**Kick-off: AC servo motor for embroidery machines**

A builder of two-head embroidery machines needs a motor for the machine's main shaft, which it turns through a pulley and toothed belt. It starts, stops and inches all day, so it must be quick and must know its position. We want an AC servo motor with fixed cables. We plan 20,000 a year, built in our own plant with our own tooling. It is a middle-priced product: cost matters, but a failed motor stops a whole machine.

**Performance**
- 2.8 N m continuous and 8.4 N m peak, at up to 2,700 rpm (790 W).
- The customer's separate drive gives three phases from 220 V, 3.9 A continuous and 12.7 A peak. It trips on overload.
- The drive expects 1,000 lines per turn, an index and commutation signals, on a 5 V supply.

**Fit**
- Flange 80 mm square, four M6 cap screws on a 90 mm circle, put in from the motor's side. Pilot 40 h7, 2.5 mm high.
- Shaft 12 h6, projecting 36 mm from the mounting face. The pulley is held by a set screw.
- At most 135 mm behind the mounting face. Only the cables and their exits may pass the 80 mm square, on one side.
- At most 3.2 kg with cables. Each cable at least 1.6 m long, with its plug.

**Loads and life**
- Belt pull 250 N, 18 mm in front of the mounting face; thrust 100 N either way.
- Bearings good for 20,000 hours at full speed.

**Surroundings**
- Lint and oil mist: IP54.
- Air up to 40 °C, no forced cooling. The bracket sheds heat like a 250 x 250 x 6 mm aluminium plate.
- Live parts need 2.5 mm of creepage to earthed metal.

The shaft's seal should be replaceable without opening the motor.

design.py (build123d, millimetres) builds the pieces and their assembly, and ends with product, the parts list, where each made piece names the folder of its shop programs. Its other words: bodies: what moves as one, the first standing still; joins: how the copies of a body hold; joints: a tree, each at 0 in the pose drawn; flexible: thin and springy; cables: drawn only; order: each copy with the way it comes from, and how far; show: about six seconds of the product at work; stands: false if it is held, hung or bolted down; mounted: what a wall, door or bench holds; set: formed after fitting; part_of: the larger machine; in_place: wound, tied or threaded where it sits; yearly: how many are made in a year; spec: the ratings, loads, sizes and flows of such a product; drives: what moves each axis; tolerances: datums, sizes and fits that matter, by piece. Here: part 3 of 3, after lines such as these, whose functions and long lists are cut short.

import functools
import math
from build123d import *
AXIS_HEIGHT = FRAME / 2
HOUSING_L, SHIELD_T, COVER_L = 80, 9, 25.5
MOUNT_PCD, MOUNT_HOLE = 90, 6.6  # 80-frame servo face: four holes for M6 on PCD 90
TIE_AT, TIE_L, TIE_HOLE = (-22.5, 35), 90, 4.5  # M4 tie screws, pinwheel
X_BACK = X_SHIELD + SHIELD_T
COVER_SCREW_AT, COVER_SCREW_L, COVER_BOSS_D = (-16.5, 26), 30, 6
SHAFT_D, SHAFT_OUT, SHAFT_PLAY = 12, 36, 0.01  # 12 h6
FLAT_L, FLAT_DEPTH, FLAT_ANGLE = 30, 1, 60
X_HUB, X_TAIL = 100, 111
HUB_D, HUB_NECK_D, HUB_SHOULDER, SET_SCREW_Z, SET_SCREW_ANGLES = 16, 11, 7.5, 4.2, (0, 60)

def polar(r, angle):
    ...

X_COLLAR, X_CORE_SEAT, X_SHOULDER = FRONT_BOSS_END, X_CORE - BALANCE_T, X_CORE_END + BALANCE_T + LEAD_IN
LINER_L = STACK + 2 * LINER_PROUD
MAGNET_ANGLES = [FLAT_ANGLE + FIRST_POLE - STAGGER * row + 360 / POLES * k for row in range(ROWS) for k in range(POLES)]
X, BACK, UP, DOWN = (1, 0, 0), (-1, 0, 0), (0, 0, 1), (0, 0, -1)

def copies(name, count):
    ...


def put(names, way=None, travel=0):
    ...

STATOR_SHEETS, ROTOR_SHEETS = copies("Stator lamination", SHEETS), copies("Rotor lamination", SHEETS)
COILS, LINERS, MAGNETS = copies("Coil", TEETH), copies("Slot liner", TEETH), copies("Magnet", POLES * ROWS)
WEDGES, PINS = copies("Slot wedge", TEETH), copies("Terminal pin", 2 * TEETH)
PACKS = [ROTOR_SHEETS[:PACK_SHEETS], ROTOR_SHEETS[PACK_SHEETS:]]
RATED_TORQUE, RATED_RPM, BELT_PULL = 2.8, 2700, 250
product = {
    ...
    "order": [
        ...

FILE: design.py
        {"group": "wound stator", "steps": [
            put(STATOR_SHEETS[0]), *(put(sheet, X, 2) for sheet in STATOR_SHEETS[1:]),
            put("Front insulator-1", BACK, 10), put(LINERS, X, LINER_L + 2), put("@rear frame", X, 10),  # the front rebates stop the liners, the rear ones shut them in
            {"put": COILS, "in_place": "wound"}, put(WEDGES, BACK, LINER_L + 8), put("@ring board", X, 10), put("Winding cap-1", X, 15)]},
        # the power cable's end goes into the open stator, with every core in view
        {"group": "stator", "steps": [
            put("Housing-1"), put("@wound stator", X, HOUSING_L), put("Power grommet-1", X, 25), put("Phase plug-1", X, 12),
            put("Toothed washer-1", X, 12), put("Earth lug-1", X, 12), put("Earth screw-1", X, 18)]},
        *({"group": f"pack {n}", "steps": [put(pack[0]), *(put(sheet, X, 2) for sheet in pack[1:])]} for n, pack in enumerate(PACKS, 1)),
        # both bearings are pressed on by their inner rings; the shield then slides over the rear one
        {"group": "rotor", "steps": [
            put("Shaft-1"), *(put(name, X, X_TAIL - X_CORE_SEAT + 2) for name in ("Balance ring-1", "@pack 1", "@pack 2", "Balance ring-2")),
            *(put(name, (0, *polar(1, a)), 10) for name, a in zip(MAGNETS, MAGNET_ANGLES)),
            {"put": ["Rotor wrap-1"], "in_place": "wound"},
            put(["Front bearing inner ring-1", "Front bearing outer ring-1"], BACK, 55),
            put("Bearing retainer-1", X, 30), put(["Rear bearing inner ring-1", "Rear bearing outer ring-1"], X, 30), put("Shaft circlip-1", X, 16)]},
        {"group": "rear end", "steps": [put("Rear shield-1"), put("Dowel-2", BACK, 10), put("@rotor", BACK, 30), put(copies("Retainer screw", 2), X, 20)]},
        {"group": "disc", "steps": [put("Disc hub-1"), put("Code disc-1", X, 6)]},
        {"group": "signal board", "steps": [put("Encoder board-1"), put("Encoder header-1", X, 5)]},
        {"group": "feedback exit", "steps": [put("Cable sleeve-1"), put("P-clip-1", DOWN, 15), put("Feedback grommet-1", DOWN, 10)]},
        put("Front shield-1"), put("Shaft seal-1", BACK, 10), put("Wave washer-1", X, 15), put("Dowel-1", X, 10), put("@stator", X, 20),
        # against the magnets' pull the rotor is clamped in its shield, and led by a rod that is screwed into its drive end through the seal
        put("@rear end", X, X_BACK + SHAFT_OUT), put(copies("Tie screw", 4), BACK, TIE_L + 10),
        put("Encoder carrier-1", X, 15), put(copies("Carrier washer", 2), X, 15), put(copies("Carrier screw", 2), X, 20),
        put("@disc", X, 15), *(put(name, (0, *polar(1, FLAT_ANGLE + a)), 25) for name, a in zip(copies("Set screw", 2), SET_SCREW_ANGLES)),
        {"put": ["Optical sensor-1"], "path": [[0, 0, -8], [15, 0, 0]]}, put(copies("Sensor dowel", 2), X, 15), put(copies("Sensor screw", 2), X, 15),
        put("@signal board", X, 10), put(copies("Board screw", 4), X, 12), put("Encoder plug-1", UP, 8),
        put("Cover gasket-1", X, 22), put("@feedback exit", X, 25), put("Clip screw-1", X, 20),
        put("Cover-1", X, COVER_L + 2), put(copies("Cover screw", 4), X, COVER_SCREW_L + 5),
        put("Feedback plug-1", UP, 30), put("Power plug-1", UP, 30), put("Earth lug-2", UP, 30),  # crimped on the cables' free ends
    ],
    "show": [{"move": {"shaft": 100}, "seconds": 1}, {"move": {"shaft": -80}, "seconds": 1}, {"move": {"shaft": 1360}, "seconds": 3, "steady": True},
             {"move": {"shaft": 1440}, "seconds": 1}],
    # at work it is bolted to the machine's motor bracket by four M6 screws through its flange, which take the torque and the belt's pull
    "part_of": "embroidery machine", "stands": False, "mounted": ["Front shield-1"],
    "spec": {"grams": 2960, "volts": 220, "watts": 790,
             "mates": [["Front shield-1", f"PCD {MOUNT_PCD}"]],
             "loads": [{"on": "Shaft-1", "newtons": BELT_PULL, "way": DOWN, "at": [-SHAFT_OUT / 2, 0, AXIS_HEIGHT]}, {"joint": "shaft", "newton_metres": 3 * RATED_TORQUE}]},
}
